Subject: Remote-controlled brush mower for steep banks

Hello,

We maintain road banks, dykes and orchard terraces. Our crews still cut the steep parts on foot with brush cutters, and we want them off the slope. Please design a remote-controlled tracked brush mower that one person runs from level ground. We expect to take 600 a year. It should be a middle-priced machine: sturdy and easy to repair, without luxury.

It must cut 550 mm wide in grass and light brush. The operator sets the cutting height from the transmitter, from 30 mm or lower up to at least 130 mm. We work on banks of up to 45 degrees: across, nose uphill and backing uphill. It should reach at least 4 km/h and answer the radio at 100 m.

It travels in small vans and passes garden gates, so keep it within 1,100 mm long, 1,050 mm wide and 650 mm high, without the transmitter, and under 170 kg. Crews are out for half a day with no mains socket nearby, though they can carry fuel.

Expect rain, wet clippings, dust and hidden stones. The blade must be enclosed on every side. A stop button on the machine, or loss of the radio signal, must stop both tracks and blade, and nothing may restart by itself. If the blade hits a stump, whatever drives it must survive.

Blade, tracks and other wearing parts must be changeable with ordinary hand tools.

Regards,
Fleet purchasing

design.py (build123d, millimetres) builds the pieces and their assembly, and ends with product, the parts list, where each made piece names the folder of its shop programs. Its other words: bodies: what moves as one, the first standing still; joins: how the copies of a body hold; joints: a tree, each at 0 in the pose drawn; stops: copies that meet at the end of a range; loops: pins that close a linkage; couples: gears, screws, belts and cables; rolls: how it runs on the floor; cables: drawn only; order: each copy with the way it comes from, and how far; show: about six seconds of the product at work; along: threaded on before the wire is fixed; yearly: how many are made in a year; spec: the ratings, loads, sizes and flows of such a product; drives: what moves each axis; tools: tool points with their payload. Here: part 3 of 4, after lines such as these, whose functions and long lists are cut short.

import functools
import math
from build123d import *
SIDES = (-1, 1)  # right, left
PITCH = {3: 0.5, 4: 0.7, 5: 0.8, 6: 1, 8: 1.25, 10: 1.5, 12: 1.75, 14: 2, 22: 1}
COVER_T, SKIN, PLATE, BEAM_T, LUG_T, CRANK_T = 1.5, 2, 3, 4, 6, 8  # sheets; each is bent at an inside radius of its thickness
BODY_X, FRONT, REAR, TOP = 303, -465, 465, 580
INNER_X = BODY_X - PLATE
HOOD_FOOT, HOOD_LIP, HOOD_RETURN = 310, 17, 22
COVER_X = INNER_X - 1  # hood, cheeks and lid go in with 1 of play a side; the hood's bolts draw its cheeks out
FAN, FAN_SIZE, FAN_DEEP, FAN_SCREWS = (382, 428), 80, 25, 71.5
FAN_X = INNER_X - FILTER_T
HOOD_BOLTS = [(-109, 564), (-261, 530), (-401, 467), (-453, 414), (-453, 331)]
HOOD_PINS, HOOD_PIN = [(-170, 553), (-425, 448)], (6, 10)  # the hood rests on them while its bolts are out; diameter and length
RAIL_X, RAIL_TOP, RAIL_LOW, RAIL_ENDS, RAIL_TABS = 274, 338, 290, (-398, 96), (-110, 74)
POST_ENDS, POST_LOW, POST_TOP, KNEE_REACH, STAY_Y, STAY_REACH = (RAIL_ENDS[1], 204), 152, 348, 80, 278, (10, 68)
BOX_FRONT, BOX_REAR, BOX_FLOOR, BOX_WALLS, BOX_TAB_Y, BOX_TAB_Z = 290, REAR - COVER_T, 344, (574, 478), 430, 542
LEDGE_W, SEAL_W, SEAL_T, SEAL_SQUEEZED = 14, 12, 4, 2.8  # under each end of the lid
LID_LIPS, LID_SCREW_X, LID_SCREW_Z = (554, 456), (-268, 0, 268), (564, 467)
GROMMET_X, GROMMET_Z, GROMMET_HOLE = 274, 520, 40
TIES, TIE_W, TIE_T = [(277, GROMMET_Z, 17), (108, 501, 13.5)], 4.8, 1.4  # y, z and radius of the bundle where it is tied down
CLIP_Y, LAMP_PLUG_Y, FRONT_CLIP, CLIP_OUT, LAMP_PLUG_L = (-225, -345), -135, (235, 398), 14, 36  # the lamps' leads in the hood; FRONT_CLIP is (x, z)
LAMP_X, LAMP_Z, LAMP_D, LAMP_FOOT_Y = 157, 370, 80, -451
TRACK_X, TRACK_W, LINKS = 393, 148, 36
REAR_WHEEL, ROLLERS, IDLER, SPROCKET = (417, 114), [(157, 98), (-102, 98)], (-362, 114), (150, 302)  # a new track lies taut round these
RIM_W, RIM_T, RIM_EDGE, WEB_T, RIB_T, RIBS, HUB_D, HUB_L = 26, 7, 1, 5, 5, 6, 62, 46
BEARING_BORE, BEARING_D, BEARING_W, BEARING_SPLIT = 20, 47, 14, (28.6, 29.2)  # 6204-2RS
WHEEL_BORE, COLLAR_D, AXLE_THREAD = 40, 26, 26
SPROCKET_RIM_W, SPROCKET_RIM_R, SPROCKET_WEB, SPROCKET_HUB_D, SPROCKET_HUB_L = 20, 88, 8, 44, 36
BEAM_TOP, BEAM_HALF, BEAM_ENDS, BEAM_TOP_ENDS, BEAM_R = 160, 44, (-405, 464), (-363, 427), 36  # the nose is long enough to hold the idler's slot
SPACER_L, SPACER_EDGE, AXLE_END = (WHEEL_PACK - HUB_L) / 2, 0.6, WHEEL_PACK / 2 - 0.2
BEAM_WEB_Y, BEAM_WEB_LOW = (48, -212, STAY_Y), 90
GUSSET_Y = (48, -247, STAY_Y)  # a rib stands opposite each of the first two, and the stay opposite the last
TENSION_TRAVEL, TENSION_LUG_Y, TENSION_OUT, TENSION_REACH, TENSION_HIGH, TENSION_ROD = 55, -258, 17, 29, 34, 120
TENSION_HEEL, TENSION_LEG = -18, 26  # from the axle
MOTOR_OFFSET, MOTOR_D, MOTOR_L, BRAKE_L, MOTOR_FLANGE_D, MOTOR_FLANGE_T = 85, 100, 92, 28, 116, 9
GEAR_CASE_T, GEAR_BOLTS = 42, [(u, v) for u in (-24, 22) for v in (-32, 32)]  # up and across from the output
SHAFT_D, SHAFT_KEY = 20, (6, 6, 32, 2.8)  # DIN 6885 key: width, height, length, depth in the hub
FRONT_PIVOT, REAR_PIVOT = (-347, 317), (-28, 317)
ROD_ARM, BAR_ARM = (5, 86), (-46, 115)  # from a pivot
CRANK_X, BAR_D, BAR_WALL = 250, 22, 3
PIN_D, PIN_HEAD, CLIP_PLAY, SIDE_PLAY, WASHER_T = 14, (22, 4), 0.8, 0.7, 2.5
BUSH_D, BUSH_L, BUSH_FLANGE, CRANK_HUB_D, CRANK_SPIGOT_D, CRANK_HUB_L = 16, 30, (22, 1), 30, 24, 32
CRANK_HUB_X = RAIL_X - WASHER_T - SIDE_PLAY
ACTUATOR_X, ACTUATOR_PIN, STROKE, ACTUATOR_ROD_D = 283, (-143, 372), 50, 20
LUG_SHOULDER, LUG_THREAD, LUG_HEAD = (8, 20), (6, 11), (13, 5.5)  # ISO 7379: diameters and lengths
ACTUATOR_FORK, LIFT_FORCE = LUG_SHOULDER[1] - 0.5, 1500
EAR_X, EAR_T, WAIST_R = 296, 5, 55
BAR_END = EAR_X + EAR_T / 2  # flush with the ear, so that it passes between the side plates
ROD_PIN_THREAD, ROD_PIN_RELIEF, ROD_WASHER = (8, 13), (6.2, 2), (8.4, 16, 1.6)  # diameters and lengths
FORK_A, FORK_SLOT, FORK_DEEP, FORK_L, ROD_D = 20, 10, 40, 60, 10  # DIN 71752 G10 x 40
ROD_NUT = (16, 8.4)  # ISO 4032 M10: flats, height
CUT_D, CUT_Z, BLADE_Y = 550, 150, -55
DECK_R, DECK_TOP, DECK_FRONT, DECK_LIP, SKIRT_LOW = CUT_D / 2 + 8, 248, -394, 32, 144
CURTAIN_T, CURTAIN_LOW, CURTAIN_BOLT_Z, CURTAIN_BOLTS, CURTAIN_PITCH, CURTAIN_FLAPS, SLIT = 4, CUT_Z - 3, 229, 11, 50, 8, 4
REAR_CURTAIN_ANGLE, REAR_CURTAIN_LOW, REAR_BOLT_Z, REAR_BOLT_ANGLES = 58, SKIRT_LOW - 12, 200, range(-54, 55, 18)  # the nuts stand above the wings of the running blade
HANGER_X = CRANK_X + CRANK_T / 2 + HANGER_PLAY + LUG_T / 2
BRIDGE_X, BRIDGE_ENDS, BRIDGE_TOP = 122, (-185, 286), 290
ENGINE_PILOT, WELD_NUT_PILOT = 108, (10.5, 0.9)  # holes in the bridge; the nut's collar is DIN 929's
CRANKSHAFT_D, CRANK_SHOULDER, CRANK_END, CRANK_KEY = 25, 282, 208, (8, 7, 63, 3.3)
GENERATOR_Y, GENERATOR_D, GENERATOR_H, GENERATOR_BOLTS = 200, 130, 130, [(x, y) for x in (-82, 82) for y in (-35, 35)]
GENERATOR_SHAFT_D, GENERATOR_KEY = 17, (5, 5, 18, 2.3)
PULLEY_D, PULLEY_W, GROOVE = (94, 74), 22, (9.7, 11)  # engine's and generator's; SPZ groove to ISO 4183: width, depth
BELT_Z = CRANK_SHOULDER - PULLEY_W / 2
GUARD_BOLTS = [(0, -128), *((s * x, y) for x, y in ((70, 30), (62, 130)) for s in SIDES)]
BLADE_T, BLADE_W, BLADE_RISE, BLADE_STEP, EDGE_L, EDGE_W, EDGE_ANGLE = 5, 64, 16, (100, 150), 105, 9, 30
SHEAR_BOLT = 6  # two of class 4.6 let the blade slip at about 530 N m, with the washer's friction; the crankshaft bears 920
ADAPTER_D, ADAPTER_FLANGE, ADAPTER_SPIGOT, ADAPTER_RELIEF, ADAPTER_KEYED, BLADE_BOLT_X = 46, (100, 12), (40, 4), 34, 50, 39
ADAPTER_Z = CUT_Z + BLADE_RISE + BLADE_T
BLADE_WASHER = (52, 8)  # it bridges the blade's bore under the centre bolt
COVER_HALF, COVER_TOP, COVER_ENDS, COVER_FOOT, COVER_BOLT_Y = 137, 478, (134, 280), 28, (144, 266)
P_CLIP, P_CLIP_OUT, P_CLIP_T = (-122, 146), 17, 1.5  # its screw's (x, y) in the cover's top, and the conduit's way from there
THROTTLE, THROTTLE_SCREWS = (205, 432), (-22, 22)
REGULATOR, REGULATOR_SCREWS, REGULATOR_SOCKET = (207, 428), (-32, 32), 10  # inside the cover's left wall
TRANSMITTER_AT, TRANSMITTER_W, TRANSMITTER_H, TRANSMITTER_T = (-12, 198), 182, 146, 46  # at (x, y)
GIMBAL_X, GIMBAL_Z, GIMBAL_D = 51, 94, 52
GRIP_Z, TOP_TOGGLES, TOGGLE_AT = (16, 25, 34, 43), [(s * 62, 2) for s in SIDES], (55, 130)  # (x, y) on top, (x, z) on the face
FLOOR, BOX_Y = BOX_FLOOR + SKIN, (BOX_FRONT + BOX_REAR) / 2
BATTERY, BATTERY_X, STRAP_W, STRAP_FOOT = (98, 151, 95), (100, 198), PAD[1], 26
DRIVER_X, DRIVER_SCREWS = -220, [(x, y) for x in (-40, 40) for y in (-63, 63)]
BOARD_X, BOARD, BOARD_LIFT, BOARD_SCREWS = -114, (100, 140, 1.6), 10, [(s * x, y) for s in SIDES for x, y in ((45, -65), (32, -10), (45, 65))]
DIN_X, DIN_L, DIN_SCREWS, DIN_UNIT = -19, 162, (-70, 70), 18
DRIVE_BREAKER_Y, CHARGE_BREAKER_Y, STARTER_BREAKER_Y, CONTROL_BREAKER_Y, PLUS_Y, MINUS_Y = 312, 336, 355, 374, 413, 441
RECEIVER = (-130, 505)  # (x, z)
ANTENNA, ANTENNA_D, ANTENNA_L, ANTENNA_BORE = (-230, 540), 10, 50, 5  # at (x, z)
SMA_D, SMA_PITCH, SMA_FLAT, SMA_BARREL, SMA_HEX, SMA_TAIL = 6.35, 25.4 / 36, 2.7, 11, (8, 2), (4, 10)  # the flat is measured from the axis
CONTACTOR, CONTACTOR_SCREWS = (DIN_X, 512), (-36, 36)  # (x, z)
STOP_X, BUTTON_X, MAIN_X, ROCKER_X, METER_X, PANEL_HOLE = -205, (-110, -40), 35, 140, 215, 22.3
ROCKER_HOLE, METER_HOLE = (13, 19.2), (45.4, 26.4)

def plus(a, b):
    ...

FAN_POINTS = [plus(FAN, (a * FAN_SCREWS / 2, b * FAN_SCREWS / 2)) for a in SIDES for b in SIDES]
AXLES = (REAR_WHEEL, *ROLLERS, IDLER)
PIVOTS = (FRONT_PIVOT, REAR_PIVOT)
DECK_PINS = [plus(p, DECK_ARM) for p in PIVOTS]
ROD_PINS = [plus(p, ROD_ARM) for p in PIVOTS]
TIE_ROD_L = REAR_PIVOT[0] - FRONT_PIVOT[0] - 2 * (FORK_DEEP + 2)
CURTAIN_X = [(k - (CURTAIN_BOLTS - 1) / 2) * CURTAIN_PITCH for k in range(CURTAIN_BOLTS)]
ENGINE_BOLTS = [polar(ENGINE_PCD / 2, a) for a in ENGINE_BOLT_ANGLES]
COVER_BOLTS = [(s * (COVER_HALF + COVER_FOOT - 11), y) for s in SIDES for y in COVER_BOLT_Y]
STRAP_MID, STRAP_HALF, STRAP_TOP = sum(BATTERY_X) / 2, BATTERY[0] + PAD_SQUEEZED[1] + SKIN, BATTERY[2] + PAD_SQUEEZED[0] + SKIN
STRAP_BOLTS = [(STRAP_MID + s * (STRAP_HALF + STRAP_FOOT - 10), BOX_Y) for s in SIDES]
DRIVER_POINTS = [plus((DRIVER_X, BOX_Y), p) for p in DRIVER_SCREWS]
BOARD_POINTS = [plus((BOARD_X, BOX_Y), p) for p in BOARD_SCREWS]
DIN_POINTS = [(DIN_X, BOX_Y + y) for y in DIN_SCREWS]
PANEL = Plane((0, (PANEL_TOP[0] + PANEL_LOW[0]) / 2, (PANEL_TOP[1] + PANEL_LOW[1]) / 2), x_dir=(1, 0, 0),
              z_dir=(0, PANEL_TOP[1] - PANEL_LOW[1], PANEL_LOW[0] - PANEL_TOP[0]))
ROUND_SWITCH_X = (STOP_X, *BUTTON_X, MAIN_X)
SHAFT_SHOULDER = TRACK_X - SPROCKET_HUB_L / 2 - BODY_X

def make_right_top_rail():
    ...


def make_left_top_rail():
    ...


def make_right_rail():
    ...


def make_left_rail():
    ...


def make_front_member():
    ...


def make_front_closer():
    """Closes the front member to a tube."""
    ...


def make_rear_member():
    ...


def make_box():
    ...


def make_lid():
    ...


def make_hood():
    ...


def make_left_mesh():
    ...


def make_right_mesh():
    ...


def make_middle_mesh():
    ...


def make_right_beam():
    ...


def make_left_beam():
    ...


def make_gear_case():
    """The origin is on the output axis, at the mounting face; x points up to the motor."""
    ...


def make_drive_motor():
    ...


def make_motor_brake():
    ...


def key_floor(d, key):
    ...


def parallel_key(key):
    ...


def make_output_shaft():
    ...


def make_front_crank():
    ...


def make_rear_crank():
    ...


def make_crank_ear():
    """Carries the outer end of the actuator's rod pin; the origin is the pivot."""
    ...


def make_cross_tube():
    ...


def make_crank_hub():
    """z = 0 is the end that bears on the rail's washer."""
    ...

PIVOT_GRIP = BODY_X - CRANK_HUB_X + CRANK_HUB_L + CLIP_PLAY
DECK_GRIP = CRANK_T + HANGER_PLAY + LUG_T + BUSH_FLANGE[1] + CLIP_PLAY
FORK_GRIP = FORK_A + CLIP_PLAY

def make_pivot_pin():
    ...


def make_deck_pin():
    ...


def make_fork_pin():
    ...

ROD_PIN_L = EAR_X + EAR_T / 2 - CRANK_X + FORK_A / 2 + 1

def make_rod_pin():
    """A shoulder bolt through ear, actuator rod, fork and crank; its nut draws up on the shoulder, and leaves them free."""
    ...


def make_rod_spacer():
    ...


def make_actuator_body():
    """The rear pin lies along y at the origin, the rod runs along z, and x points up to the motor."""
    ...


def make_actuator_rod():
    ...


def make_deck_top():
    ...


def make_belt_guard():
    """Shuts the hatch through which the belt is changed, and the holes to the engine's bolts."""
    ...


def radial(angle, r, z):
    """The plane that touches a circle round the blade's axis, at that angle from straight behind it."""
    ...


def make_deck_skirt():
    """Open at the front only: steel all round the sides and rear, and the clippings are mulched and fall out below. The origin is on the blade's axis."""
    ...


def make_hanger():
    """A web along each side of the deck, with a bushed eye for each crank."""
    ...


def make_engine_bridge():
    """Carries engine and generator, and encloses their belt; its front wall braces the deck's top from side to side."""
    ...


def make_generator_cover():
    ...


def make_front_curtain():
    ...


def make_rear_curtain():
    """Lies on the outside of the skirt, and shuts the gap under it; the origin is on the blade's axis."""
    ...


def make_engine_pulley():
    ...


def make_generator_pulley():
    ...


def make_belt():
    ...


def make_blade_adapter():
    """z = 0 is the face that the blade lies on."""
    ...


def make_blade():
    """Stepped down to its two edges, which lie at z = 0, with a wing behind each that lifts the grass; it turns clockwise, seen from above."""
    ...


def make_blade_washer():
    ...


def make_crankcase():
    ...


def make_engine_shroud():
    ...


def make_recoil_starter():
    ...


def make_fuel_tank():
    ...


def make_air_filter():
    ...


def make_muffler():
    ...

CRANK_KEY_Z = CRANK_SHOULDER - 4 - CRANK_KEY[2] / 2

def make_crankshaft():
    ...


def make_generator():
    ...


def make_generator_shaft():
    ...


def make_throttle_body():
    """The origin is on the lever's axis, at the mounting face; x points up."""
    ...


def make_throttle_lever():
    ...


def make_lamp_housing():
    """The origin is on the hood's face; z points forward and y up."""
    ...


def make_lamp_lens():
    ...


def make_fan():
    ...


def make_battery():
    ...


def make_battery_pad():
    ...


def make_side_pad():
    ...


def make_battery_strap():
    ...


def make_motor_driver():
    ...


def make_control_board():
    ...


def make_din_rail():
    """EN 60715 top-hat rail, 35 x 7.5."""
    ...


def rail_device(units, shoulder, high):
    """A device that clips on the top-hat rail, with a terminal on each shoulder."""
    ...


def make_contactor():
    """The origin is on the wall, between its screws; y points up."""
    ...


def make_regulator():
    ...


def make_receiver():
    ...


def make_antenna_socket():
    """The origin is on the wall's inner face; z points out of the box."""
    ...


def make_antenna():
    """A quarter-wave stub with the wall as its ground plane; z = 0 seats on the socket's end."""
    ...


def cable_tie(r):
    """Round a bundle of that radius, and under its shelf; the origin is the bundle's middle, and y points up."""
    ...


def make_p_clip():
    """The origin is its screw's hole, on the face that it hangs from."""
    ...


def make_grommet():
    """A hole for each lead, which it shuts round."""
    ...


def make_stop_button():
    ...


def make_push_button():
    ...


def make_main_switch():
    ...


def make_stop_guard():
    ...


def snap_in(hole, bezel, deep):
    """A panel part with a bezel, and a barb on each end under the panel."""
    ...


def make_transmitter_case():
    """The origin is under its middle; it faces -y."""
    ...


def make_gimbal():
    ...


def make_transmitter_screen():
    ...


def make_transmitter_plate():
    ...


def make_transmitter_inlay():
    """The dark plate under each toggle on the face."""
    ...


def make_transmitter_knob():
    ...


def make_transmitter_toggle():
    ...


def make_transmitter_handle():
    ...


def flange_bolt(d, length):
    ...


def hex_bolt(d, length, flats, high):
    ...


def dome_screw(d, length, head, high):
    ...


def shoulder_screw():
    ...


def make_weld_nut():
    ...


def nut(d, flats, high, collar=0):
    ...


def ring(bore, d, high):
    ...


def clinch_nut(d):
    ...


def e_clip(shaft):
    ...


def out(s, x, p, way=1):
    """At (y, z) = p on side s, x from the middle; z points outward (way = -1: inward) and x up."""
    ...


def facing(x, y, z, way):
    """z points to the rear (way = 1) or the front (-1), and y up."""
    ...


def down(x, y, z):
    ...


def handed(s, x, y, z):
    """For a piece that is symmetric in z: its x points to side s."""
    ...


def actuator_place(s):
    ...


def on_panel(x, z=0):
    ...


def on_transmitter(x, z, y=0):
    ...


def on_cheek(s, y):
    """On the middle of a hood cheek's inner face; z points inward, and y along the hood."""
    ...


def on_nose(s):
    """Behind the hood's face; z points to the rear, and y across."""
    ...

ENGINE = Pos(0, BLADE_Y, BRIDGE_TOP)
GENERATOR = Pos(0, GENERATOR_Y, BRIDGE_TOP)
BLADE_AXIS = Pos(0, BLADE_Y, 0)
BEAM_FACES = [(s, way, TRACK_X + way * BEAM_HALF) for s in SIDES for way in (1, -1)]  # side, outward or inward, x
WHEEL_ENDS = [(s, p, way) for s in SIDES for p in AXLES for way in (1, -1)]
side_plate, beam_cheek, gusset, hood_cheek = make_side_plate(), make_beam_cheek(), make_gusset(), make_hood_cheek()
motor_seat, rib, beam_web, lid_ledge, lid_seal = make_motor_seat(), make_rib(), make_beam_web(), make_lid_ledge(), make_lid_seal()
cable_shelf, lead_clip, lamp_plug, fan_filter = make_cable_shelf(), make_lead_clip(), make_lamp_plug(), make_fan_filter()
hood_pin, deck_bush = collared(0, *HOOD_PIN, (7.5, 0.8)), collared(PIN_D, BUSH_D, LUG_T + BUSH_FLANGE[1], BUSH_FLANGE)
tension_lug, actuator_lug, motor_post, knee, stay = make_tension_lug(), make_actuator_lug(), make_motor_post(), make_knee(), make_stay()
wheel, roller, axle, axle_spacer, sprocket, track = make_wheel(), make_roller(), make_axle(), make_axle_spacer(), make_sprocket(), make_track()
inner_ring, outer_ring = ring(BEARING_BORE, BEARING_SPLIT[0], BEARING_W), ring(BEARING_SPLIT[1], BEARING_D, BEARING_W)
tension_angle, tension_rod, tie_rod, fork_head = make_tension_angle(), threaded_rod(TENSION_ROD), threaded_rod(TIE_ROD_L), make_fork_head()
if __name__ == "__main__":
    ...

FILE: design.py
    gear_case, drive_motor, motor_brake = make_gear_case(), make_drive_motor(), make_motor_brake()
    output_shaft, shaft_key = make_output_shaft(), parallel_key(SHAFT_KEY)
    front_crank, rear_crank, crank_ear, crank_hub, bush = make_front_crank(), make_rear_crank(), make_crank_ear(), make_crank_hub(), ring(PIN_D, BUSH_D, BUSH_L)
    pivot_pin, deck_pin, fork_pin, rod_spacer, hanger = make_pivot_pin(), make_deck_pin(), make_fork_pin(), make_rod_spacer(), make_hanger()
    actuator_body, actuator_rod, lamp_housing, lamp_lens = make_actuator_body(), make_actuator_rod(), make_lamp_housing(), make_lamp_lens()
    fan, battery, grommet, push_button = make_fan(), make_battery(), make_grommet(), make_push_button()
    rear_tie, front_tie = (cable_tie(r) for *_, r in TIES)
    gimbal, knob, toggle, inlay = make_gimbal(), make_transmitter_knob(), make_transmitter_toggle(), make_transmitter_inlay()
    m6x10, m6x12, m6x16, m8x20, m8x25, m12x25 = (flange_bolt(*size) for size in ((6, 10), (6, 12), (6, 16), (8, 20), (8, 25), (12, 25)))
    m3x6, m4x6, m4x10, m4x40 = dome_screw(3, 6, 5.6, 2.4), dome_screw(4, 6, 7.6, 2.2), dome_screw(4, 10, 7.6, 2.2), dome_screw(4, 40, 8, 3.1)
    m5x8, m5x12, shear_bolt = dome_screw(5, 8, 9.5, 2.75), dome_screw(5, 12, 9.5, 2.75), hex_bolt(SHEAR_BOLT, 16, 10, 4)
    rod_pin, rod_washer, lug_bolt, battery_pad = make_rod_pin(), ring(*ROD_WASHER), shoulder_screw(), make_battery_pad()
    side_pad, terminal_block, breaker = make_side_pad(), rail_device(1.5, 40, 44), rail_device(1, 50, 72)
    nut10, weld_nut, panel_nut = nut(ROD_D, *ROD_NUT), make_weld_nut(), nut(22, 26, 4)
    lock4, lock5, lock6, lock8, lock14 = nut(4, 7, 3.2, 1.8), nut(5, 8, 4.7, 1.5), nut(6, 10, 5.2, 1.8), nut(8, 13, 6.8, 2.4), nut(14, 21, 12.8, 4.2)
    washer14, clip14, clip10, standoff = ring(15, 28, WASHER_T), e_clip(PIN_D), e_clip(ROD_D), ring(3, 4.2, BOARD_LIFT)
    clinch4, clinch5, clinch6 = clinch_nut(4), clinch_nut(5), clinch_nut(6)

    assembly = Compound(children=[
        *[Pos(s * (BODY_X - PLATE / 2), 0, 0) * side_plate for s in SIDES],  # Side plate
        Pos(-INNER_X, 0, 0) * make_right_top_rail(),  # Right top rail-1
        Pos(INNER_X, 0, 0) * make_left_top_rail(),  # Left top rail-1
        Pos(-BODY_X, 0, 0) * make_right_rail(),  # Right rail-1
        Pos(BODY_X, 0, 0) * make_left_rail(),  # Left rail-1
        *[Location((s * INNER_X, SPROCKET[0], 0), (0, 0, 90 - 90 * s)) * motor_post for s in SIDES],  # Motor post
        *[out(s, INNER_X - PLATE, SPROCKET, -1) * motor_seat for s in SIDES],  # Motor seat
        *[Location((s * INNER_X, y, 0), (0, 0, 90 - 90 * s)) * rib for s in SIDES for y in GUSSET_Y[:2]],  # Rib
        *[handed(s, s * INNER_X, 0, POST_TOP + PLATE / 2) * knee for s in SIDES],  # Knee
        *[Location((s * INNER_X, STAY_Y, 0), (0, 0, 90 - 90 * s)) * stay for s in SIDES],  # Stay
        Location() * make_front_member(),  # Front member-1
        Location() * make_front_closer(),  # Front closer-1
        Location() * make_rear_member(),  # Rear member-1
        Location() * make_box(),  # Box-1
        Pos(-TRACK_X, 0, 0) * make_right_beam(),  # Right beam-1
        Pos(TRACK_X, 0, 0) * make_left_beam(),  # Left beam-1
        *[Pos(s * (TRACK_X - BEAM_HALF + BEAM_T / 2), 0, 0) * beam_cheek for s in SIDES],  # Beam cheek
        *[Pos(s * TRACK_X, y, 0) * beam_web for s in SIDES for y in BEAM_WEB_Y],  # Beam web
        *[Location((s * BODY_X, y, BEAM_TOP), (0, 0, 90 - 90 * s)) * gusset for s in SIDES for y in GUSSET_Y],  # Gusset
        *[handed(s * way, s * x, TENSION_LUG_Y, IDLER[1]) * tension_lug for s, way, x in BEAM_FACES],  # Tension lug
        *[Pos(s * ACTUATOR_X, *ACTUATOR_PIN) * actuator_lug for s in SIDES],  # Actuator lug
        *[Pos(s * (INNER_X - LEDGE_W / 2), 0, 0) * lid_ledge for s in SIDES],  # Lid ledge
        *[Location((s * GROMMET_X, y, z - r), (0, 0, 90 - 90 * s)) * cable_shelf for s in SIDES for y, z, r in TIES],  # Cable shelf
        *[out(s, INNER_X, p, -1) * hood_pin for s in SIDES for p in HOOD_PINS],  # Hood pin

        *[out(s, TRACK_X, p) * wheel for s in SIDES for p in (REAR_WHEEL, IDLER)],  # Wheel
        *[out(s, TRACK_X, p) * roller for s in SIDES for p in ROLLERS],  # Roller
        *[out(s, TRACK_X, p) * axle for s in SIDES for p in AXLES],  # Axle
        *[out(s, TRACK_X + way * (HUB_L / 2 - BEARING_W), p, way) * inner_ring for s, p, way in WHEEL_ENDS],  # Bearing inner ring
        *[out(s, TRACK_X + way * (HUB_L / 2 - BEARING_W), p, way) * outer_ring for s, p, way in WHEEL_ENDS],  # Bearing outer ring
        *[out(s, TRACK_X + way * HUB_L / 2, p, way) * axle_spacer for s, p, way in WHEEL_ENDS],  # Axle spacer
        *[out(s, TRACK_X + way * (BEAM_HALF + BEAM_T * (p == IDLER)), p, way) * m12x25 for s, p, way in WHEEL_ENDS],  # Axle bolt
        *[handed(s * way, s * x, *IDLER) * tension_angle for s, way, x in BEAM_FACES],  # Tension angle
        *[facing(s * (x + way * TENSION_OUT), IDLER[0] + TENSION_LEG - BEAM_T, IDLER[1], -1) * tension_rod for s, way, x in BEAM_FACES],  # Tension rod
        *[facing(s * (x + way * TENSION_OUT), TENSION_LUG_Y + k * LUG_T / 2, IDLER[1], k) * nut10 for s, way, x in BEAM_FACES for k in (-1, 1)],  # Tension nut
        *[out(s, BODY_X, SPROCKET) * gear_case for s in SIDES],  # Gear case
        *[out(s, BODY_X, SPROCKET) * drive_motor for s in SIDES],  # Drive motor
        *[out(s, BODY_X - MOTOR_L, plus(SPROCKET, (0, MOTOR_OFFSET))) * motor_brake for s in SIDES],  # Motor brake
        *[out(s, BODY_X, SPROCKET) * output_shaft for s in SIDES],  # Output shaft
        *[out(s, INNER_X - PLATE - LUG_T, plus(SPROCKET, (v, u)), -1) * m8x25 for s in SIDES for u, v in GEAR_BOLTS],  # Gear case bolt
        *[out(s, TRACK_X, plus(SPROCKET, (0, key_floor(SHAFT_D, SHAFT_KEY)))) * shaft_key for s in SIDES],  # Sprocket key
        *[out(s, TRACK_X, SPROCKET) * sprocket for s in SIDES],  # Sprocket
        *[out(s, TRACK_X + SPROCKET_HUB_L / 2, SPROCKET) * washer14 for s in SIDES],  # Sprocket washer
        *[out(s, TRACK_X + SPROCKET_HUB_L / 2 + WASHER_T, SPROCKET) * lock14 for s in SIDES],  # Sprocket nut
        *[Pos(s * TRACK_X, 0, 0) * track for s in SIDES],  # Track

        *[Pos(s * CRANK_X, *FRONT_PIVOT) * front_crank for s in SIDES],  # Front crank
        *[Pos(s * CRANK_X, *REAR_PIVOT) * rear_crank for s in SIDES],  # Rear crank
        *[Pos(s * EAR_X, *FRONT_PIVOT) * crank_ear for s in SIDES],  # Crank ear
        Pos(0, *plus(FRONT_PIVOT, BAR_ARM)) * make_cross_tube(),  # Cross tube-1
        *[out(s, CRANK_HUB_X, p, -1) * crank_hub for s in SIDES for p in PIVOTS],  # Crank hub
        *[out(s, CRANK_HUB_X - (CRANK_HUB_L - BUSH_L) / 2, p, -1) * bush for s in SIDES for p in PIVOTS],  # Pivot bush
        *[out(s, RAIL_X, p, -1) * washer14 for s in SIDES for p in PIVOTS],  # Pivot washer
        *[out(s, BODY_X, p) * pivot_pin for s in SIDES for p in PIVOTS],  # Pivot pin
        *[out(s, BODY_X - PIVOT_GRIP, p, -1) * clip14 for s in SIDES for p in PIVOTS],  # Pivot clip
        *[out(s, CRANK_X - CRANK_T / 2, p, -1) * deck_pin for s in SIDES for p in DECK_PINS],  # Deck pin
        *[out(s, CRANK_X - CRANK_T / 2 + DECK_GRIP, p) * Rot(0, 0, 90 * s) * clip14 for s in SIDES for p in DECK_PINS],  # Deck clip
        *[Location((s * CRANK_X, *p), (0, 0, turn)) * fork_head for s in SIDES for p, turn in zip(ROD_PINS, (0, 180))],  # Fork head
        *[facing(s * CRANK_X, ROD_PINS[0][0] + FORK_DEEP + 2, ROD_PINS[0][1], -1) * tie_rod for s in SIDES],  # Tie rod
        *[facing(s * CRANK_X, y + way * FORK_L, z, way) * nut10 for s in SIDES for (y, z), way in zip(ROD_PINS, (1, -1))],  # Tie rod nut
        *[out(s, CRANK_X - FORK_A / 2, ROD_PINS[1], -1) * fork_pin for s in SIDES],  # Fork pin
        *[out(s, CRANK_X - FORK_A / 2 + FORK_GRIP, ROD_PINS[1]) * Rot(0, 0, 180) * clip10 for s in SIDES],  # Fork clip
        *[actuator_place(s) * actuator_body for s in SIDES],  # Actuator body
        *[actuator_place(s) * actuator_rod for s in SIDES],  # Actuator rod
        *[out(s, ACTUATOR_X + ACTUATOR_FORK / 2, ACTUATOR_PIN) * lug_bolt for s in SIDES],  # Lug bolt
        *[out(s, ACTUATOR_X + ACTUATOR_FORK / 2 - LUG_SHOULDER[1], ACTUATOR_PIN, -1) * lock6 for s in SIDES],  # Lug nut
        *[out(s, EAR_X + EAR_T / 2, ROD_PINS[0]) * rod_pin for s in SIDES],  # Rod pin
        *[out(s, CRANK_X + FORK_A / 2 + 0.5, ROD_PINS[0]) * rod_spacer for s in SIDES],  # Rod spacer
        *[out(s, BAR_END - ROD_PIN_L, ROD_PINS[0], -1) * rod_washer for s in SIDES],  # Rod washer
        *[out(s, BAR_END - ROD_PIN_L - ROD_WASHER[2], ROD_PINS[0], -1) * lock8 for s in SIDES],  # Rod nut

        Location() * make_deck_top(),  # Deck top-1
        BLADE_AXIS * make_deck_skirt(),  # Deck skirt-1
        *[Pos(s * HANGER_X, 0, 0) * hanger for s in SIDES],  # Hanger
        *[out(s, HANGER_X + LUG_T / 2 + BUSH_FLANGE[1], p, -1) * deck_bush for s in SIDES for p in DECK_PINS],  # Deck bush
        Location() * make_engine_bridge(),  # Engine bridge-1
        *[down(x, GENERATOR_Y + y, BRIDGE_TOP - PLATE) * weld_nut for x, y in GENERATOR_BOLTS],  # Weld nut
        Pos(0, DECK_FRONT, 0) * make_front_curtain(),  # Front curtain-1
        BLADE_AXIS * make_rear_curtain(),  # Rear curtain-1
        *[facing(x, DECK_FRONT - CURTAIN_T, CURTAIN_BOLT_Z, -1) * m6x16 for x in CURTAIN_X],  # Curtain bolt
        *[BLADE_AXIS * radial(a, DECK_R + CURTAIN_T, REAR_BOLT_Z).location * m6x16 for a in REAR_BOLT_ANGLES],  # Curtain bolt
        *[facing(x, DECK_FRONT + PLATE, CURTAIN_BOLT_Z, 1) * lock6 for x in CURTAIN_X],  # Curtain nut
        *[BLADE_AXIS * radial(a, DECK_R - PLATE - 0.04, REAR_BOLT_Z).location * Rot(180, 0, 90) * lock6 for a in REAR_BOLT_ANGLES],  # Curtain nut
        ENGINE * make_crankcase(),  # Crankcase-1
        ENGINE * make_engine_shroud(),  # Engine shroud-1
        ENGINE * make_recoil_starter(),  # Recoil starter-1
        ENGINE * make_fuel_tank(),  # Fuel tank-1
        ENGINE * make_air_filter(),  # Air filter-1
        ENGINE * make_muffler(),  # Muffler-1
        ENGINE * make_crankshaft(),  # Crankshaft-1
        *[down(x, BLADE_Y + y, BRIDGE_TOP - PLATE) * m8x20 for x, y in ENGINE_BOLTS],  # Engine bolt
        Pos(key_floor(CRANKSHAFT_D, CRANK_KEY), BLADE_Y, CRANK_KEY_Z) * parallel_key(CRANK_KEY),  # Crankshaft key-1
        Pos(0, BLADE_Y, BELT_Z) * make_engine_pulley(),  # Engine pulley-1
        Pos(0, BLADE_Y, ADAPTER_Z) * make_blade_adapter(),  # Blade adapter-1
        Pos(0, BLADE_Y, CUT_Z) * make_blade(),  # Blade-1
        down(0, BLADE_Y, ADAPTER_Z - BLADE_T) * make_blade_washer(),  # Blade washer-1
        down(0, BLADE_Y, ADAPTER_Z - BLADE_T - BLADE_WASHER[1]) * flange_bolt(10, 80),  # Crankshaft bolt-1
        *[down(s * BLADE_BOLT_X, BLADE_Y, ADAPTER_Z - BLADE_T) * shear_bolt for s in SIDES],  # Blade bolt
        GENERATOR * make_generator(),  # Generator-1
        GENERATOR * make_generator_shaft(),  # Generator shaft-1
        Pos(key_floor(GENERATOR_SHAFT_D, GENERATOR_KEY), GENERATOR_Y, BELT_Z) * parallel_key(GENERATOR_KEY),  # Generator key-1
        Pos(0, GENERATOR_Y, BELT_Z) * make_generator_pulley(),  # Generator pulley-1
        down(0, GENERATOR_Y, BELT_Z - PULLEY_W / 2) * ring(6.6, 22, 2),  # Pulley washer-1
        down(0, GENERATOR_Y, BELT_Z - PULLEY_W / 2 - 2) * m6x16,  # Pulley bolt-1
        *[Pos(x, GENERATOR_Y + y, BRIDGE_TOP + 10) * m8x25 for x, y in GENERATOR_BOLTS],  # Generator bolt
        Pos(0, 0, BELT_Z) * make_belt(),  # Belt-1
        Pos(0, 0, DECK_TOP - PLATE - COVER_T) * make_belt_guard(),  # Belt guard-1
        *[Pos(*p, DECK_TOP) * clinch6 for p in GUARD_BOLTS],  # Guard nut
        *[down(*p, DECK_TOP - PLATE - COVER_T) * m6x10 for p in GUARD_BOLTS],  # Guard bolt
        Location() * make_generator_cover(),  # Generator cover-1
        *[down(*p, DECK_TOP - PLATE) * clinch6 for p in COVER_BOLTS],  # Cover nut
        *[Pos(*p, DECK_TOP + COVER_T) * m6x10 for p in COVER_BOLTS],  # Cover bolt
        out(-1, COVER_HALF, THROTTLE) * make_throttle_body(),  # Throttle body-1
        out(-1, COVER_HALF, THROTTLE) * make_throttle_lever(),  # Throttle lever-1
        *[out(-1, COVER_HALF - COVER_T, plus(THROTTLE, (y, 0)), -1) * m5x12 for y in THROTTLE_SCREWS],  # Throttle screw
        out(1, COVER_HALF - COVER_T, REGULATOR, -1) * make_regulator(),  # Regulator-1
        *[out(1, COVER_HALF, plus(REGULATOR, (0, z))) * m5x8 for z in REGULATOR_SCREWS],  # Regulator screw
        Pos(*P_CLIP, COVER_TOP - COVER_T) * make_p_clip(),  # P-clip-1
        Pos(*P_CLIP, COVER_TOP) * m5x12,  # Clip screw-1

        down(*P_CLIP, COVER_TOP - COVER_T - 2 * P_CLIP_T) * lock5,  # Clip nut-1

        Location() * make_hood(),  # Hood-1
        *[Pos(s * (COVER_X - PLATE / 2), 0, 0) * hood_cheek for s in SIDES],  # Hood cheek
        *[out(s, COVER_X - PLATE, p, -1) * clinch6 for s in SIDES for p in HOOD_BOLTS],  # Hood nut
        Location() * make_right_mesh(),  # Right mesh-1
        Location() * make_middle_mesh(),  # Middle mesh-1
        Location() * make_left_mesh(),  # Left mesh-1
        *[out(s, BODY_X, p) * m6x12 for s in SIDES for p in HOOD_BOLTS],  # Hood bolt
        *[facing(s * LAMP_X, FRONT, LAMP_Z, -1) * lamp_housing for s in SIDES],  # Lamp housing
        *[facing(s * LAMP_X, FRONT, LAMP_Z, -1) * lamp_lens for s in SIDES],  # Lamp lens
        *[down(s * LAMP_X, LAMP_FOOT_Y, HOOD_FOOT) * m6x12 for s in SIDES],  # Lamp bolt
        *[on_cheek(s, LAMP_PLUG_Y) * lamp_plug for s in SIDES],  # Lamp plug
        *[place * lead_clip for s in SIDES for place in (*[on_cheek(s, y) for y in CLIP_Y], on_nose(s))],  # Lead clip

        *[Pos(x, BOX_Y, FLOOR) * battery for x in BATTERY_X],  # Battery
        *[facing(STRAP_MID, y, FLOOR + BATTERY[2] / 2, way) * battery_pad for y, way in ((BOX_FRONT + SKIN, 1), (BOX_REAR - SKIN, -1))],  # Battery pad
        down(STRAP_MID, BOX_Y, FLOOR + STRAP_TOP - SKIN) * battery_pad,  # Battery pad-3
        *[out(1, STRAP_MID + s * (STRAP_HALF - SKIN), (BOX_Y, FLOOR + BATTERY[2] / 2), -s) * side_pad for s in SIDES],  # Side pad
        Pos(STRAP_MID, BOX_Y, FLOOR) * make_battery_strap(),  # Battery strap-1
        *[down(*p, BOX_FLOOR) * clinch6 for p in STRAP_BOLTS],  # Strap nut
        *[Pos(*p, FLOOR + SKIN) * m6x10 for p in STRAP_BOLTS],  # Strap bolt
        Pos(DRIVER_X, BOX_Y, FLOOR) * make_motor_driver(),  # Motor driver-1
        Pos(DIN_X, BOX_Y, FLOOR) * make_din_rail(),  # DIN rail-1
        *[down(*p, BOX_FLOOR) * clinch4 for p in DRIVER_POINTS + DIN_POINTS],  # Floor nut
        *[Pos(*p, FLOOR + 4) * m4x10 for p in DRIVER_POINTS],  # Driver screw
        *[Pos(*p, FLOOR + 1) * m4x6 for p in DIN_POINTS],  # Rail screw
        Pos(DIN_X, DRIVE_BREAKER_Y, FLOOR) * rail_device(1.5, 50, 72),  # Drive breaker-1
        Pos(DIN_X, CHARGE_BREAKER_Y, FLOOR) * breaker,  # Charge breaker-1
        Pos(DIN_X, STARTER_BREAKER_Y, FLOOR) * breaker,  # Starter breaker-1
        Pos(DIN_X, CONTROL_BREAKER_Y, FLOOR) * breaker,  # Control breaker-1
        facing(CONTACTOR[0], BOX_FRONT + SKIN, CONTACTOR[1], 1) * make_contactor(),  # Contactor-1
        *[facing(CONTACTOR[0] + x, BOX_FRONT + SKIN + 3, CONTACTOR[1], 1) * m5x12 for x in CONTACTOR_SCREWS],  # Contactor screw
        *[facing(CONTACTOR[0] + x, BOX_FRONT, CONTACTOR[1], -1) * lock5 for x in CONTACTOR_SCREWS],  # Contactor nut
        *[Pos(DIN_X, y, FLOOR) * terminal_block for y in (PLUS_Y, MINUS_Y)],  # Terminal block
        *[Pos(*p, BOX_FLOOR) * standoff for p in BOARD_POINTS],  # Standoff
        Pos(BOARD_X, BOX_Y, BOX_FLOOR + BOARD_LIFT) * make_control_board(),  # Control board-1
        *[Pos(*p, BOX_FLOOR + BOARD_LIFT + BOARD[2]) * m3x6 for p in BOARD_POINTS],  # Board screw
        facing(RECEIVER[0], BOX_FRONT + SKIN, RECEIVER[1], 1) * make_receiver(),  # Receiver-1
        facing(ANTENNA[0], BOX_FRONT + SKIN, ANTENNA[1], -1) * make_antenna_socket(),  # Antenna socket-1
        facing(ANTENNA[0], BOX_FRONT, ANTENNA[1], -1) * nut(SMA_D, *SMA_HEX),  # Antenna nut-1
        facing(ANTENNA[0], BOX_FRONT + SKIN - SMA_BARREL, ANTENNA[1], -1) * make_antenna(),  # Antenna-1
        *[facing(s * GROMMET_X, BOX_FRONT, GROMMET_Z, 1) * grommet for s in SIDES],  # Grommet
        *[facing(s * GROMMET_X, *TIES[0][:2], 1) * rear_tie for s in SIDES],  # Cable tie
        *[facing(s * GROMMET_X, *TIES[1][:2], 1) * front_tie for s in SIDES],  # Conduit tie
        *[out(s, INNER_X, FAN, -1) * fan_filter for s in SIDES],  # Fan filter
        *[out(1, x, FAN) * fan for x in (-FAN_X, FAN_X - FAN_DEEP)],  # Fan
        *[out(s, BODY_X, p) * m4x40 for s in SIDES for p in FAN_POINTS],  # Fan screw
        *[out(s, FAN_X - FAN_DEEP, p, -1) * lock4 for s in SIDES for p in FAN_POINTS],  # Fan nut
        *[Pos(s * (INNER_X - SEAL_W / 2), 0, 0) * lid_seal for s in SIDES],  # Lid seal
        Location() * make_lid(),  # Lid-1
        *[facing(x, y, z, way) * clinch5 for y, z, way in zip((BOX_FRONT + SKIN, BOX_REAR - SKIN), LID_SCREW_Z, (1, -1)) for x in LID_SCREW_X],  # Lid nut
        *[facing(x, y, z, way) * m5x8 for y, z, way in zip((BOX_FRONT - COVER_T, REAR), LID_SCREW_Z, (-1, 1)) for x in LID_SCREW_X],  # Lid screw
        on_panel(STOP_X) * make_stop_guard(),  # Stop guard-1
        on_panel(STOP_X) * make_stop_button(),  # Stop button-1
        *[on_panel(x) * push_button for x in BUTTON_X],  # Push button
        on_panel(MAIN_X) * make_main_switch(),  # Main switch-1
        *[on_panel(x, -COVER_T - 4) * panel_nut for x in ROUND_SWITCH_X],  # Panel nut
        on_panel(ROCKER_X) * snap_in(ROCKER_HOLE, (15, 21), 17),  # Lamp switch-1
        on_panel(METER_X) * snap_in(METER_HOLE, (48, 29), 21),  # Battery meter-1

        Pos(*TRANSMITTER_AT, COVER_TOP) * make_transmitter_case(),  # Transmitter case-1
        *[on_transmitter(s * GIMBAL_X, GIMBAL_Z) * gimbal for s in SIDES],  # Transmitter gimbal
        on_transmitter(0, 31, 2) * make_transmitter_screen(),  # Transmitter screen-1
        on_transmitter(0, 106, 2) * make_transmitter_plate(),  # Transmitter plate-1
        *[on_transmitter(s * 11, 132) * knob for s in SIDES],  # Transmitter knob
        *[on_transmitter(s * TOGGLE_AT[0], TOGGLE_AT[1]) * inlay for s in SIDES],  # Transmitter inlay
        *[on_transmitter(s * TOGGLE_AT[0], TOGGLE_AT[1], -0.6) * toggle for s in SIDES],  # Transmitter toggle
        *[Pos(*plus(TRANSMITTER_AT, p), COVER_TOP + TRANSMITTER_H - 2) * toggle for p in TOP_TOGGLES],  # Transmitter toggle
        Pos(TRANSMITTER_AT[0], TRANSMITTER_AT[1] + TRANSMITTER_T / 2, COVER_TOP + 120) * make_transmitter_handle(),  # Transmitter handle-1
    ])


# ---------------------------------------------------------------- Product

RED, BLACK, ZINC, YELLOW_ZINC, SILVER = "#e8281e paint", "black paint", "zinc steel", "#c9b06a zinc steel", "aluminium"
S235, DC01, TURNED = "mild steel S235", "steel DC01", "free-cutting steel 11SMnPb30"
GEARMOTOR = "gear motor 24 V 800 W with 25:1 offset gearbox and spring-applied brake"
ACTUATOR = f"linear actuator 24 V 40 W, {LIFT_FORCE} N, {STROKE} mm stroke, self-locking lead screw with end switches"
PETROL_ENGINE = "vertical-shaft petrol motor, four-stroke engine 224 cc, 4.4 kW, with 24 V electric starter, fuel cut-off solenoid and 8 N m flywheel brake, spring-applied and released at 24 V"
ALTERNATOR = "permanent-magnet generator 28 V 1500 W"
RADIO = "radio transmitter 2.4 GHz, 7 channels"
HEADLAMP = "LED headlamp 24 V 9 W, 80 mm, IP67"
WHEEL_BEARING = "sealed ball bearing 6204-2RS, 20 x 47 x 14"
HAND_THROTTLE = "hand throttle with friction lever"
SIDE_NAMES = ("right", "left")


def made(material, finish, *names, **more):
    return {name: {"folder": name.lower().replace(" ", "_"), "material": material, "finish": finish, **more} for name in names}


def bought(what, finish, *names, **more):
    return {name: {"bought": what, "finish": finish, **more} for name in names}


def thread(male, d, start, end):
    return {"male": male, "d": d, "pitch": PITCH[d], "from": list(start), "to": list(end)}


def tapped(d, points, z0, z1):
    return [thread(False, d, (*p, z0), (*p, z1)) for p in points]


def sma_thread(male, z0, z1):
    return [{"male": male, "d": SMA_D, "pitch": SMA_PITCH, "from": [0, 0, z0], "to": [0, 0, z1]}]


def flange_bolts(d, length, *names):
    return bought(f"DIN 6921 M{d}x{length} serrated flange bolt 8.8", YELLOW_ZINC, *names, material="steel",
                  threads=[thread(True, d, (0, 0, 0), (0, 0, -length))])


def c(name, *numbers):
    """Copies of a piece, by number."""
    return [f"{name}-{k}" for k in numbers]


def every(name, count):
    return c(name, *range(1, count + 1))


def share(name, each, k):
    """The k-th run of so many copies."""
    return c(name, *range(k * each + 1, (k + 1) * each + 1))


def put(copies, way=None, travel=40, **more):
    return {"put": [copies] if isinstance(copies, str) else copies, **({"from": list(way), "travel": travel} if way else {}), **more}


def group(name, steps, way=None, travel=40, **more):
    return [{"group": name, "steps": steps}, put("@" + name, way, travel, **more)]


def hinge(name, parent, at, axis=(1, 0, 0), **more):
    return {"name": name, "type": "hinge", "on": parent, "moves": name, "at": list(at), "axis": list(axis), **more}


UP, DOWN, AHEAD, BEHIND = (0, 0, 1), (0, 0, -1), (0, -1, 0), (0, 1, 0)
PANEL_NORMAL = tuple(PANEL.z_dir)
ROD_WAY = tuple((Vector(0, *ROD_PINS[0]) - Vector(0, *ACTUATOR_PIN)).normalized())
WHEEL_NAMES = ("rear wheel", "rear roller", "front roller", "idler")
SWITCH_THREAD = [thread(True, 22, (0, 0, 0), (0, 0, -16))]

pieces = {
    **made(S235, RED, "Side plate", "Right top rail", "Left top rail", "Right rail", "Left rail", "Front member", "Rear member", "Right beam", "Left beam",
           "Motor post", "Motor seat", "Rib", "Knee", "Stay", "Front closer", "Beam cheek", "Beam web", "Gusset", "Tension lug", "Actuator lug",
           "Cable shelf", "Hood cheek"),
    **made(DC01, RED, "Box", "Lid", "Lid ledge", "Hood", "Right mesh", "Middle mesh", "Left mesh"),
    **made("cast iron", BLACK, "Wheel", "Roller"),
    **made("ductile iron", BLACK, "Sprocket"),
    **made("steel C45", ZINC, "Axle"),
    **made("steel C45", YELLOW_ZINC, "Pivot pin", "Deck pin", "Fork pin"),
    **made(TURNED, ZINC, "Axle spacer", "Rod spacer", "Engine pulley", "Generator pulley"),
    **made("steel C45", ZINC, "Blade adapter"),
    **made("steel C45", "blackened steel", "Rod pin"),
    **made("foam", "black foam", "Battery pad", "Side pad"),
    **made(S235, ZINC, "Tension angle", "Blade washer"),
    **made(S235, BLACK, "Front crank", "Rear crank", "Crank ear", "Cross tube", "Crank hub", "Deck top", "Deck skirt", "Hanger", "Engine bridge"),
    **made(DC01, BLACK, "Generator cover", "Belt guard", "Battery strap"),
    **made("wear steel 450 HB", BLACK, "Blade"),
    **made("rubber", "black rubber", "Front curtain", "Rear curtain"),
    **made("FR4", "green", "Control board"),
    **bought("rubber track 148 x 63 x 36 with steel cords and links", "#34363a rubber", "Track", material="rubber", grams=9000),
    **bought(WHEEL_BEARING, "steel", "Bearing inner ring", material="bearing steel 100Cr6", grams=30),
    **bought(WHEEL_BEARING, "steel", "Bearing outer ring", material="bearing steel 100Cr6", grams=75),
    **bought(GEARMOTOR, SILVER, "Gear case", grams=1500, threads=tapped(8, GEAR_BOLTS, 0, 18)),
    **bought(GEARMOTOR, BLACK, "Drive motor", grams=3000),
    **bought(GEARMOTOR, SILVER, "Motor brake", grams=600),
    **bought(GEARMOTOR, "steel", "Output shaft", grams=400,
             threads=[thread(True, 14, (0, 0, SHAFT_SHOULDER + SPROCKET_HUB_L - 1), (0, 0, SHAFT_SHOULDER + SPROCKET_HUB_L + 21))]),
    **bought(ACTUATOR, SILVER, "Actuator body", grams=800),
    **bought(ACTUATOR, "chrome", "Actuator rod", grams=120),
    **bought(PETROL_ENGINE, "dark grey paint", "Crankcase", grams=9500, threads=tapped(8, ENGINE_BOLTS, 0, 24)),
    **bought(PETROL_ENGINE, "#d8241c plastic", "Engine shroud", grams=2200),
    **bought(PETROL_ENGINE, "black plastic", "Recoil starter", grams=600),
    **bought(PETROL_ENGINE, "black plastic", "Fuel tank", "Air filter", grams=400),
    **bought(PETROL_ENGINE, BLACK, "Muffler", grams=800),
    **bought(PETROL_ENGINE, "steel", "Crankshaft", grams=650, threads=tapped(10, [(0, 0)], CRANK_END - BRIDGE_TOP + 6, CRANK_END - BRIDGE_TOP + 38)),
    **bought(ALTERNATOR, SILVER, "Generator", grams=3100),
    **bought(ALTERNATOR, "steel", "Generator shaft", grams=1350,
             threads=tapped(6, [(0, 0)], CRANK_SHOULDER - BRIDGE_TOP - PULLEY_W + 1, CRANK_SHOULDER - BRIDGE_TOP - PULLEY_W + 19)),
    **bought("V-belt SPZ 762", "black rubber", "Belt", material="rubber", grams=55),
    **bought(HAND_THROTTLE, "black plastic", "Throttle body", grams=110, threads=tapped(5, [(0, y) for y in THROTTLE_SCREWS], 0, 12)),
    **bought(HAND_THROTTLE, "black plastic", "Throttle lever", grams=40),
    **bought(HEADLAMP, BLACK, "Lamp housing", grams=170,
             threads=[thread(False, 6, *[(0, HOOD_FOOT + COVER_T - LAMP_Z + k, FRONT - LAMP_FOOT_Y) for k in (0, 14)])]),
    **bought(HEADLAMP, "chrome", "Lamp lens", grams=40),
    **bought("sealed lead-acid battery 12 V 12 Ah, 151 x 98 x 95", "black plastic", "Battery", grams=3800),
    **bought("dual H-bridge motor driver 24 V, 2 x 80 A peak, with brake outputs", "black anodised", "Motor driver", grams=600),
    **bought("three-phase rectifier-regulator 27.3 V 60 A", SILVER, "Regulator", grams=250, threads=tapped(5, [(x, 0) for x in REGULATOR_SCREWS], 0, 6)),
    **bought("radio receiver 2.4 GHz 5 V, 7 channels, with fail-safe", "black plastic", "Receiver", grams=12),
    **bought("RP-SMA bulkhead socket, sealed, on a coaxial lead with a U.FL plug", "nickel", "Antenna socket", material="brass",
             threads=sma_thread(True, 0, SMA_BARREL)),
    **bought("RP-SMA panel nut 1/4-36, serrated", "nickel", "Antenna nut", material="brass", threads=sma_thread(False, 0, SMA_HEX[1])),
    **bought("stub antenna 2.4 GHz, 50 mm, IP67, with RP-SMA plug", "black plastic", "Antenna", grams=7, threads=sma_thread(False, -ANTENNA_BORE, 0)),
    **bought("DIN rail 35 x 7.5", ZINC, "DIN rail", material="steel"),
    **bought("DC circuit breaker for DIN rail, 160 A", "white plastic", "Drive breaker", grams=160),
    **bought("DC circuit breaker for DIN rail, 63 A", "white plastic", "Charge breaker", "Starter breaker", grams=110),
    **bought("DC circuit breaker for DIN rail, 16 A", "white plastic", "Control breaker", grams=110),
    **bought("sealed DC contactor, 24 V coil, 200 A", "grey plastic", "Contactor", grams=400),
    **bought("single-pole distribution block for DIN rail, 250 A", "white plastic", "Terminal block", grams=130),
    **bought("fan 24 V 2 W, 80 x 25", "black plastic", "Fan", grams=80),  # the right one draws in, the left one blows out
    **bought("fan filter 80 x 80 with fine mesh", "black plastic", "Fan filter", material="ABS"),
    **bought(f"self-adhesive EPDM foam tape {SEAL_W} x {SEAL_T}", "black foam", "Lid seal", material="foam"),
    **bought("cable tie 4.8 x 200", "black plastic", "Cable tie", "Conduit tie", material="PA6"),
    **bought("self-adhesive stand-off clip for a 7 mm lead", "black plastic", "Lead clip", material="PA6"),
    **bought("sealed two-pole plug and socket on a self-adhesive foot", "black plastic", "Lamp plug", material="PA6"),
    **bought("P-clip 18 mm", "black plastic", "P-clip", material="PA6"),
    **bought("multiple-entry grommet for a 40 mm hole", "black rubber", "Grommet", material="rubber"),
    **bought("guard for a 22 mm stop button", "#f6d51f plastic", "Stop guard", material="PC"),
    **bought("emergency stop button 22 mm, 1 NC + 1 NO, 24 V 6 A", "red plastic", "Stop button", grams=45, threads=SWITCH_THREAD),
    **bought("metal push button 22 mm, 24 V 5 A, IP65", "chrome", "Push button", grams=30, threads=SWITCH_THREAD),
    **bought("main switch 22 mm, latching, 24 V 16 A", "red plastic", "Main switch", grams=35, threads=SWITCH_THREAD),
    **bought("panel nut M22 x 1", "steel", "Panel nut", material="brass", threads=tapped(22, [(0, 0)], 0, 4)),
    **bought("snap-in rocker switch 24 V 6 A, IP65", "black plastic", "Lamp switch", material="PA6", grams=5),
    **bought("snap-in battery meter 24 V, 48 x 29, IP65", "black plastic", "Battery meter", material="ABS", grams=20),
    **bought(RADIO, "#eceff5 plastic", "Transmitter case", grams=400),
    **bought(RADIO, "black plastic", "Transmitter gimbal", "Transmitter screen", "Transmitter plate", "Transmitter inlay", "Transmitter knob", material="ABS"),
    **bought(RADIO, "chrome", "Transmitter toggle", "Transmitter handle", material="steel"),
    **bought("fork head DIN 71752 G10 x 40", YELLOW_ZINC, "Fork head", material="steel", threads=[thread(False, 10, (0, FORK_L, 0), (0, FORK_DEEP, 0))]),
    **bought("wrapped plain bush ISO 3547, 14 x 16 x 30", "bronze", "Pivot bush", material="bronze"),
    **bought("flanged PTFE-lined plain bush ISO 3547, 14 x 16 x 7", "bronze", "Deck bush", material="bronze"),
    **bought("weld pin ISO 13918 UT 6 x 10", RED, "Hood pin", material="mild steel S235"),
    **bought("shoulder screw ISO 7379, 8 x 20, M6", "blackened steel", "Lug bolt", material="steel",
             threads=[thread(True, LUG_THREAD[0], *[(0, 0, -LUG_SHOULDER[1] - z) for z in (0, LUG_THREAD[1])])]),
    **bought("shear bolt ISO 4018 M6x16, class 4.6", ZINC, "Blade bolt", material="steel", threads=[thread(True, SHEAR_BOLT, (0, 0, 0), (0, 0, -16))]),
    **bought("parallel key DIN 6885 A 6 x 6 x 32", "steel", "Sprocket key", material="steel"),
    **bought("parallel key DIN 6885 A 8 x 7 x 63", "steel", "Crankshaft key", material="steel"),
    **bought("parallel key DIN 6885 A 5 x 5 x 18", "steel", "Generator key", material="steel"),
    **bought("weld nut DIN 929 M8", BLACK, "Weld nut", material="mild steel S235", threads=tapped(8, [(0, 0)], -WELD_NUT_PILOT[1], 6.5)),
    **bought("washer DIN 440 R 6.6", ZINC, "Pulley washer", material="steel"),
    **flange_bolts(6, 10, "Cover bolt", "Guard bolt", "Strap bolt"), **flange_bolts(6, 12, "Hood bolt", "Lamp bolt"),
    **flange_bolts(6, 16, "Pulley bolt", "Curtain bolt"), **flange_bolts(8, 20, "Engine bolt"), **flange_bolts(8, 25, "Gear case bolt", "Generator bolt"),
    **flange_bolts(10, 80, "Crankshaft bolt"), **flange_bolts(12, 25, "Axle bolt"),
    **bought(f"ROD M10x{TENSION_ROD}", ZINC, "Tension rod"), **bought(f"ROD M10x{TIE_ROD_L}", ZINC, "Tie rod"),
    **bought("ISO4032 M10", ZINC, "Tension nut", "Tie rod nut"),
    **bought("ISO10511 M4", ZINC, "Fan nut"), **bought("ISO7040 M5", ZINC, "Contactor nut", "Clip nut"),
    **bought("ISO7040 M6", ZINC, "Curtain nut", "Lug nut"), **bought("ISO7040 M8", ZINC, "Rod nut"), **bought("ISO7040 M14", ZINC, "Sprocket nut"),
    **bought("ISO7089 M14", ZINC, "Sprocket washer", "Pivot washer"), **bought("ISO7089 M8", ZINC, "Rod washer"),
    **bought("DIN6799 10", ZINC, "Pivot clip", "Deck clip"), **bought("DIN6799 8", ZINC, "Fork clip"),
    **bought("CLINCH M4", ZINC, "Floor nut"), **bought("CLINCH M5", ZINC, "Lid nut"),
    **bought("CLINCH M6", ZINC, "Cover nut", "Guard nut", "Strap nut", "Hood nut"),
    **bought("STANDOFF M3x10", ZINC, "Standoff"), **bought("ISO7045 M3x6", ZINC, "Board screw"), **bought("ISO7045 M4x40", ZINC, "Fan screw"),
    # The button-head screws go in with thread locker, which is not listed as a join
    **bought("ISO7380 M4x6", ZINC, "Rail screw"), **bought("ISO7380 M4x10", ZINC, "Driver screw"),
    **bought("ISO7380 M5x8", ZINC, "Lid screw", "Regulator screw"), **bought("ISO7380 M5x12", ZINC, "Throttle screw", "Contactor screw", "Clip screw"),
}
pieces["Axle"]["threads"] = [thread(False, 12, (0, 0, s * AXLE_END), (0, 0, s * (AXLE_END - AXLE_THREAD))) for s in SIDES]
pieces["Rod pin"]["threads"] = [thread(True, ROD_PIN_THREAD[0], *[(0, 0, -ROD_PIN_L - z) for z in (ROD_PIN_RELIEF[1], ROD_PIN_THREAD[1])])]
pieces["Blade adapter"]["threads"] = tapped(SHEAR_BOLT, [(s * BLADE_BOLT_X, 0) for s in SIDES], 0, ADAPTER_FLANGE[1])

TRANSMITTER_PARTS = ["Transmitter case-1", *every("Transmitter gimbal", 2), "Transmitter screen-1", "Transmitter plate-1", *every("Transmitter knob", 2),
                     *every("Transmitter inlay", 2), *every("Transmitter toggle", 4), "Transmitter handle-1"]
ENGINE_PARTS = ["Crankcase-1", "Engine shroud-1", "Recoil starter-1", "Fuel tank-1", "Air filter-1", "Muffler-1"]
RAIL_DEVICES = [*[f"{circuit} breaker-1" for circuit in ("Drive", "Charge", "Starter", "Control")], *every("Terminal block", 2)]
CURTAIN_COUNT = CURTAIN_BOLTS + len(REAR_BOLT_ANGLES)
NUT_RUN = 360 * (TENSION_LUG_Y - LUG_T / 2 - ROD_NUT[1] - IDLER[0] - TENSION_LEG) / PITCH[10]  # degrees from the lug to the angle
NUT_OFF = 360 * (IDLER[0] + TENSION_LEG - BEAM_T + TENSION_ROD - TENSION_LUG_Y - LUG_T / 2) / PITCH[10]  # degrees from the lug to the rod's end

# The lift's pins are free to turn in their holes; each is listed with one of the links that it joins
bodies = {
    "frame": ["Side plate-1"],
    "front crank": [*every("Front crank", 2), *every("Crank ear", 2), "Cross tube-1", *c("Crank hub", 1, 3), *c("Pivot bush", 1, 3),
                    *c("Deck pin", 1, 3), *c("Deck clip", 1, 3), *[copy for part in ("pin", "spacer", "washer", "nut") for copy in every("Rod " + part, 2)]],
    "deck": ["Deck top-1", "Deck skirt-1", *every("Hanger", 2), "Engine bridge-1", *every("Weld nut", 4), "Front curtain-1", "Rear curtain-1",
             *every("Curtain bolt", CURTAIN_COUNT), *every("Curtain nut", CURTAIN_COUNT), *ENGINE_PARTS, *every("Engine bolt", 3), "Generator-1",
             *every("Generator bolt", 4), "Belt-1", "Generator cover-1", *every("Cover nut", 4), *every("Cover bolt", 4), "Throttle body-1",
             *every("Throttle screw", 2), "Regulator-1", *every("Regulator screw", 2), "Belt guard-1", *every("Guard nut", 5), *every("Guard bolt", 5),
             *every("Deck bush", 4), "P-clip-1", "Clip screw-1", "Clip nut-1", *TRANSMITTER_PARTS],
    "blade": ["Crankshaft-1", "Crankshaft key-1", "Engine pulley-1", "Blade adapter-1", "Blade-1",
              "Blade washer-1", "Crankshaft bolt-1", *every("Blade bolt", 2)],
    "generator": ["Generator shaft-1", "Generator key-1", "Generator pulley-1", "Pulley washer-1", "Pulley bolt-1"],
    "throttle": ["Throttle lever-1"],
}
joints = [
    # The lift's hinges turn no further than the actuators' end switches let them, 35 degrees; the loops set them, so they list no range
    hinge("front crank", "frame", (0, *FRONT_PIVOT)),
    hinge("deck", "front crank", (0, *DECK_PINS[0])),
    hinge("blade", "deck", (0, BLADE_Y, CUT_Z), DOWN),
    hinge("generator", "deck", (0, GENERATOR_Y, BELT_Z), DOWN),
    hinge("throttle", "deck", (-COVER_HALF - 18, *THROTTLE), range=[-22, 22], holds_by=["Throttle lever-1", "Throttle body-1"]),
]
loops, stops, couples = [], [], [{"follows": "generator", "drive": "blade", "between": ["Generator pulley-1", "Engine pulley-1"], "belt": "Belt-1"}]
drives = [{"joint": "blade", "by": ["Crankcase-1", "Crankshaft-1"], "rated": 13, "peak": 15, "speed": 19200}]
joins = [[a, b, "weld"] for a, b in [  # MIG seams; the mesh is spot welded
    ("Rear member-1", "Box-1"), ("Front closer-1", "Front member-1"), ("Deck skirt-1", "Deck top-1"), ("Engine bridge-1", "Deck top-1"),
    *[(mesh + " mesh-1", "Hood-1") for mesh in ("Right", "Middle", "Left")], *[(copy, "Engine bridge-1") for copy in every("Weld nut", 4)]]]
joins += [[copy, "Box-1", "press"] for copy in [*every("Floor nut", 6), *every("Strap nut", 2), *every("Lid nut", 6), *every("Standoff", 6)]]
joins += [[copy, "Box-1", "glue"] for copy in every("Battery pad", 2)]
joins += [[copy, "Battery strap-1", "glue"] for copy in ["Battery pad-3", *every("Side pad", 2)]]
joins += [[copy, "Deck top-1", "press"] for copy in [*every("Cover nut", 4), *every("Guard nut", 5)]]
joins += [[copy, "DIN rail-1", "snap"] for copy in RAIL_DEVICES]
joins += [["Lamp switch-1", "Lid-1", "snap"], ["Battery meter-1", "Lid-1", "snap"],
          ["Receiver-1", "Box-1", "glue"],  # it sits on double-sided foam tape
          ["Transmitter case-1", "Generator cover-1", "rests"]]  # it only stands there, and is in the driver's hands when the mower runs
frame_steps, brace_steps, gear_steps, lift_steps, track_steps, fan_steps, clip_steps = {}, [], [], [], [], [], []
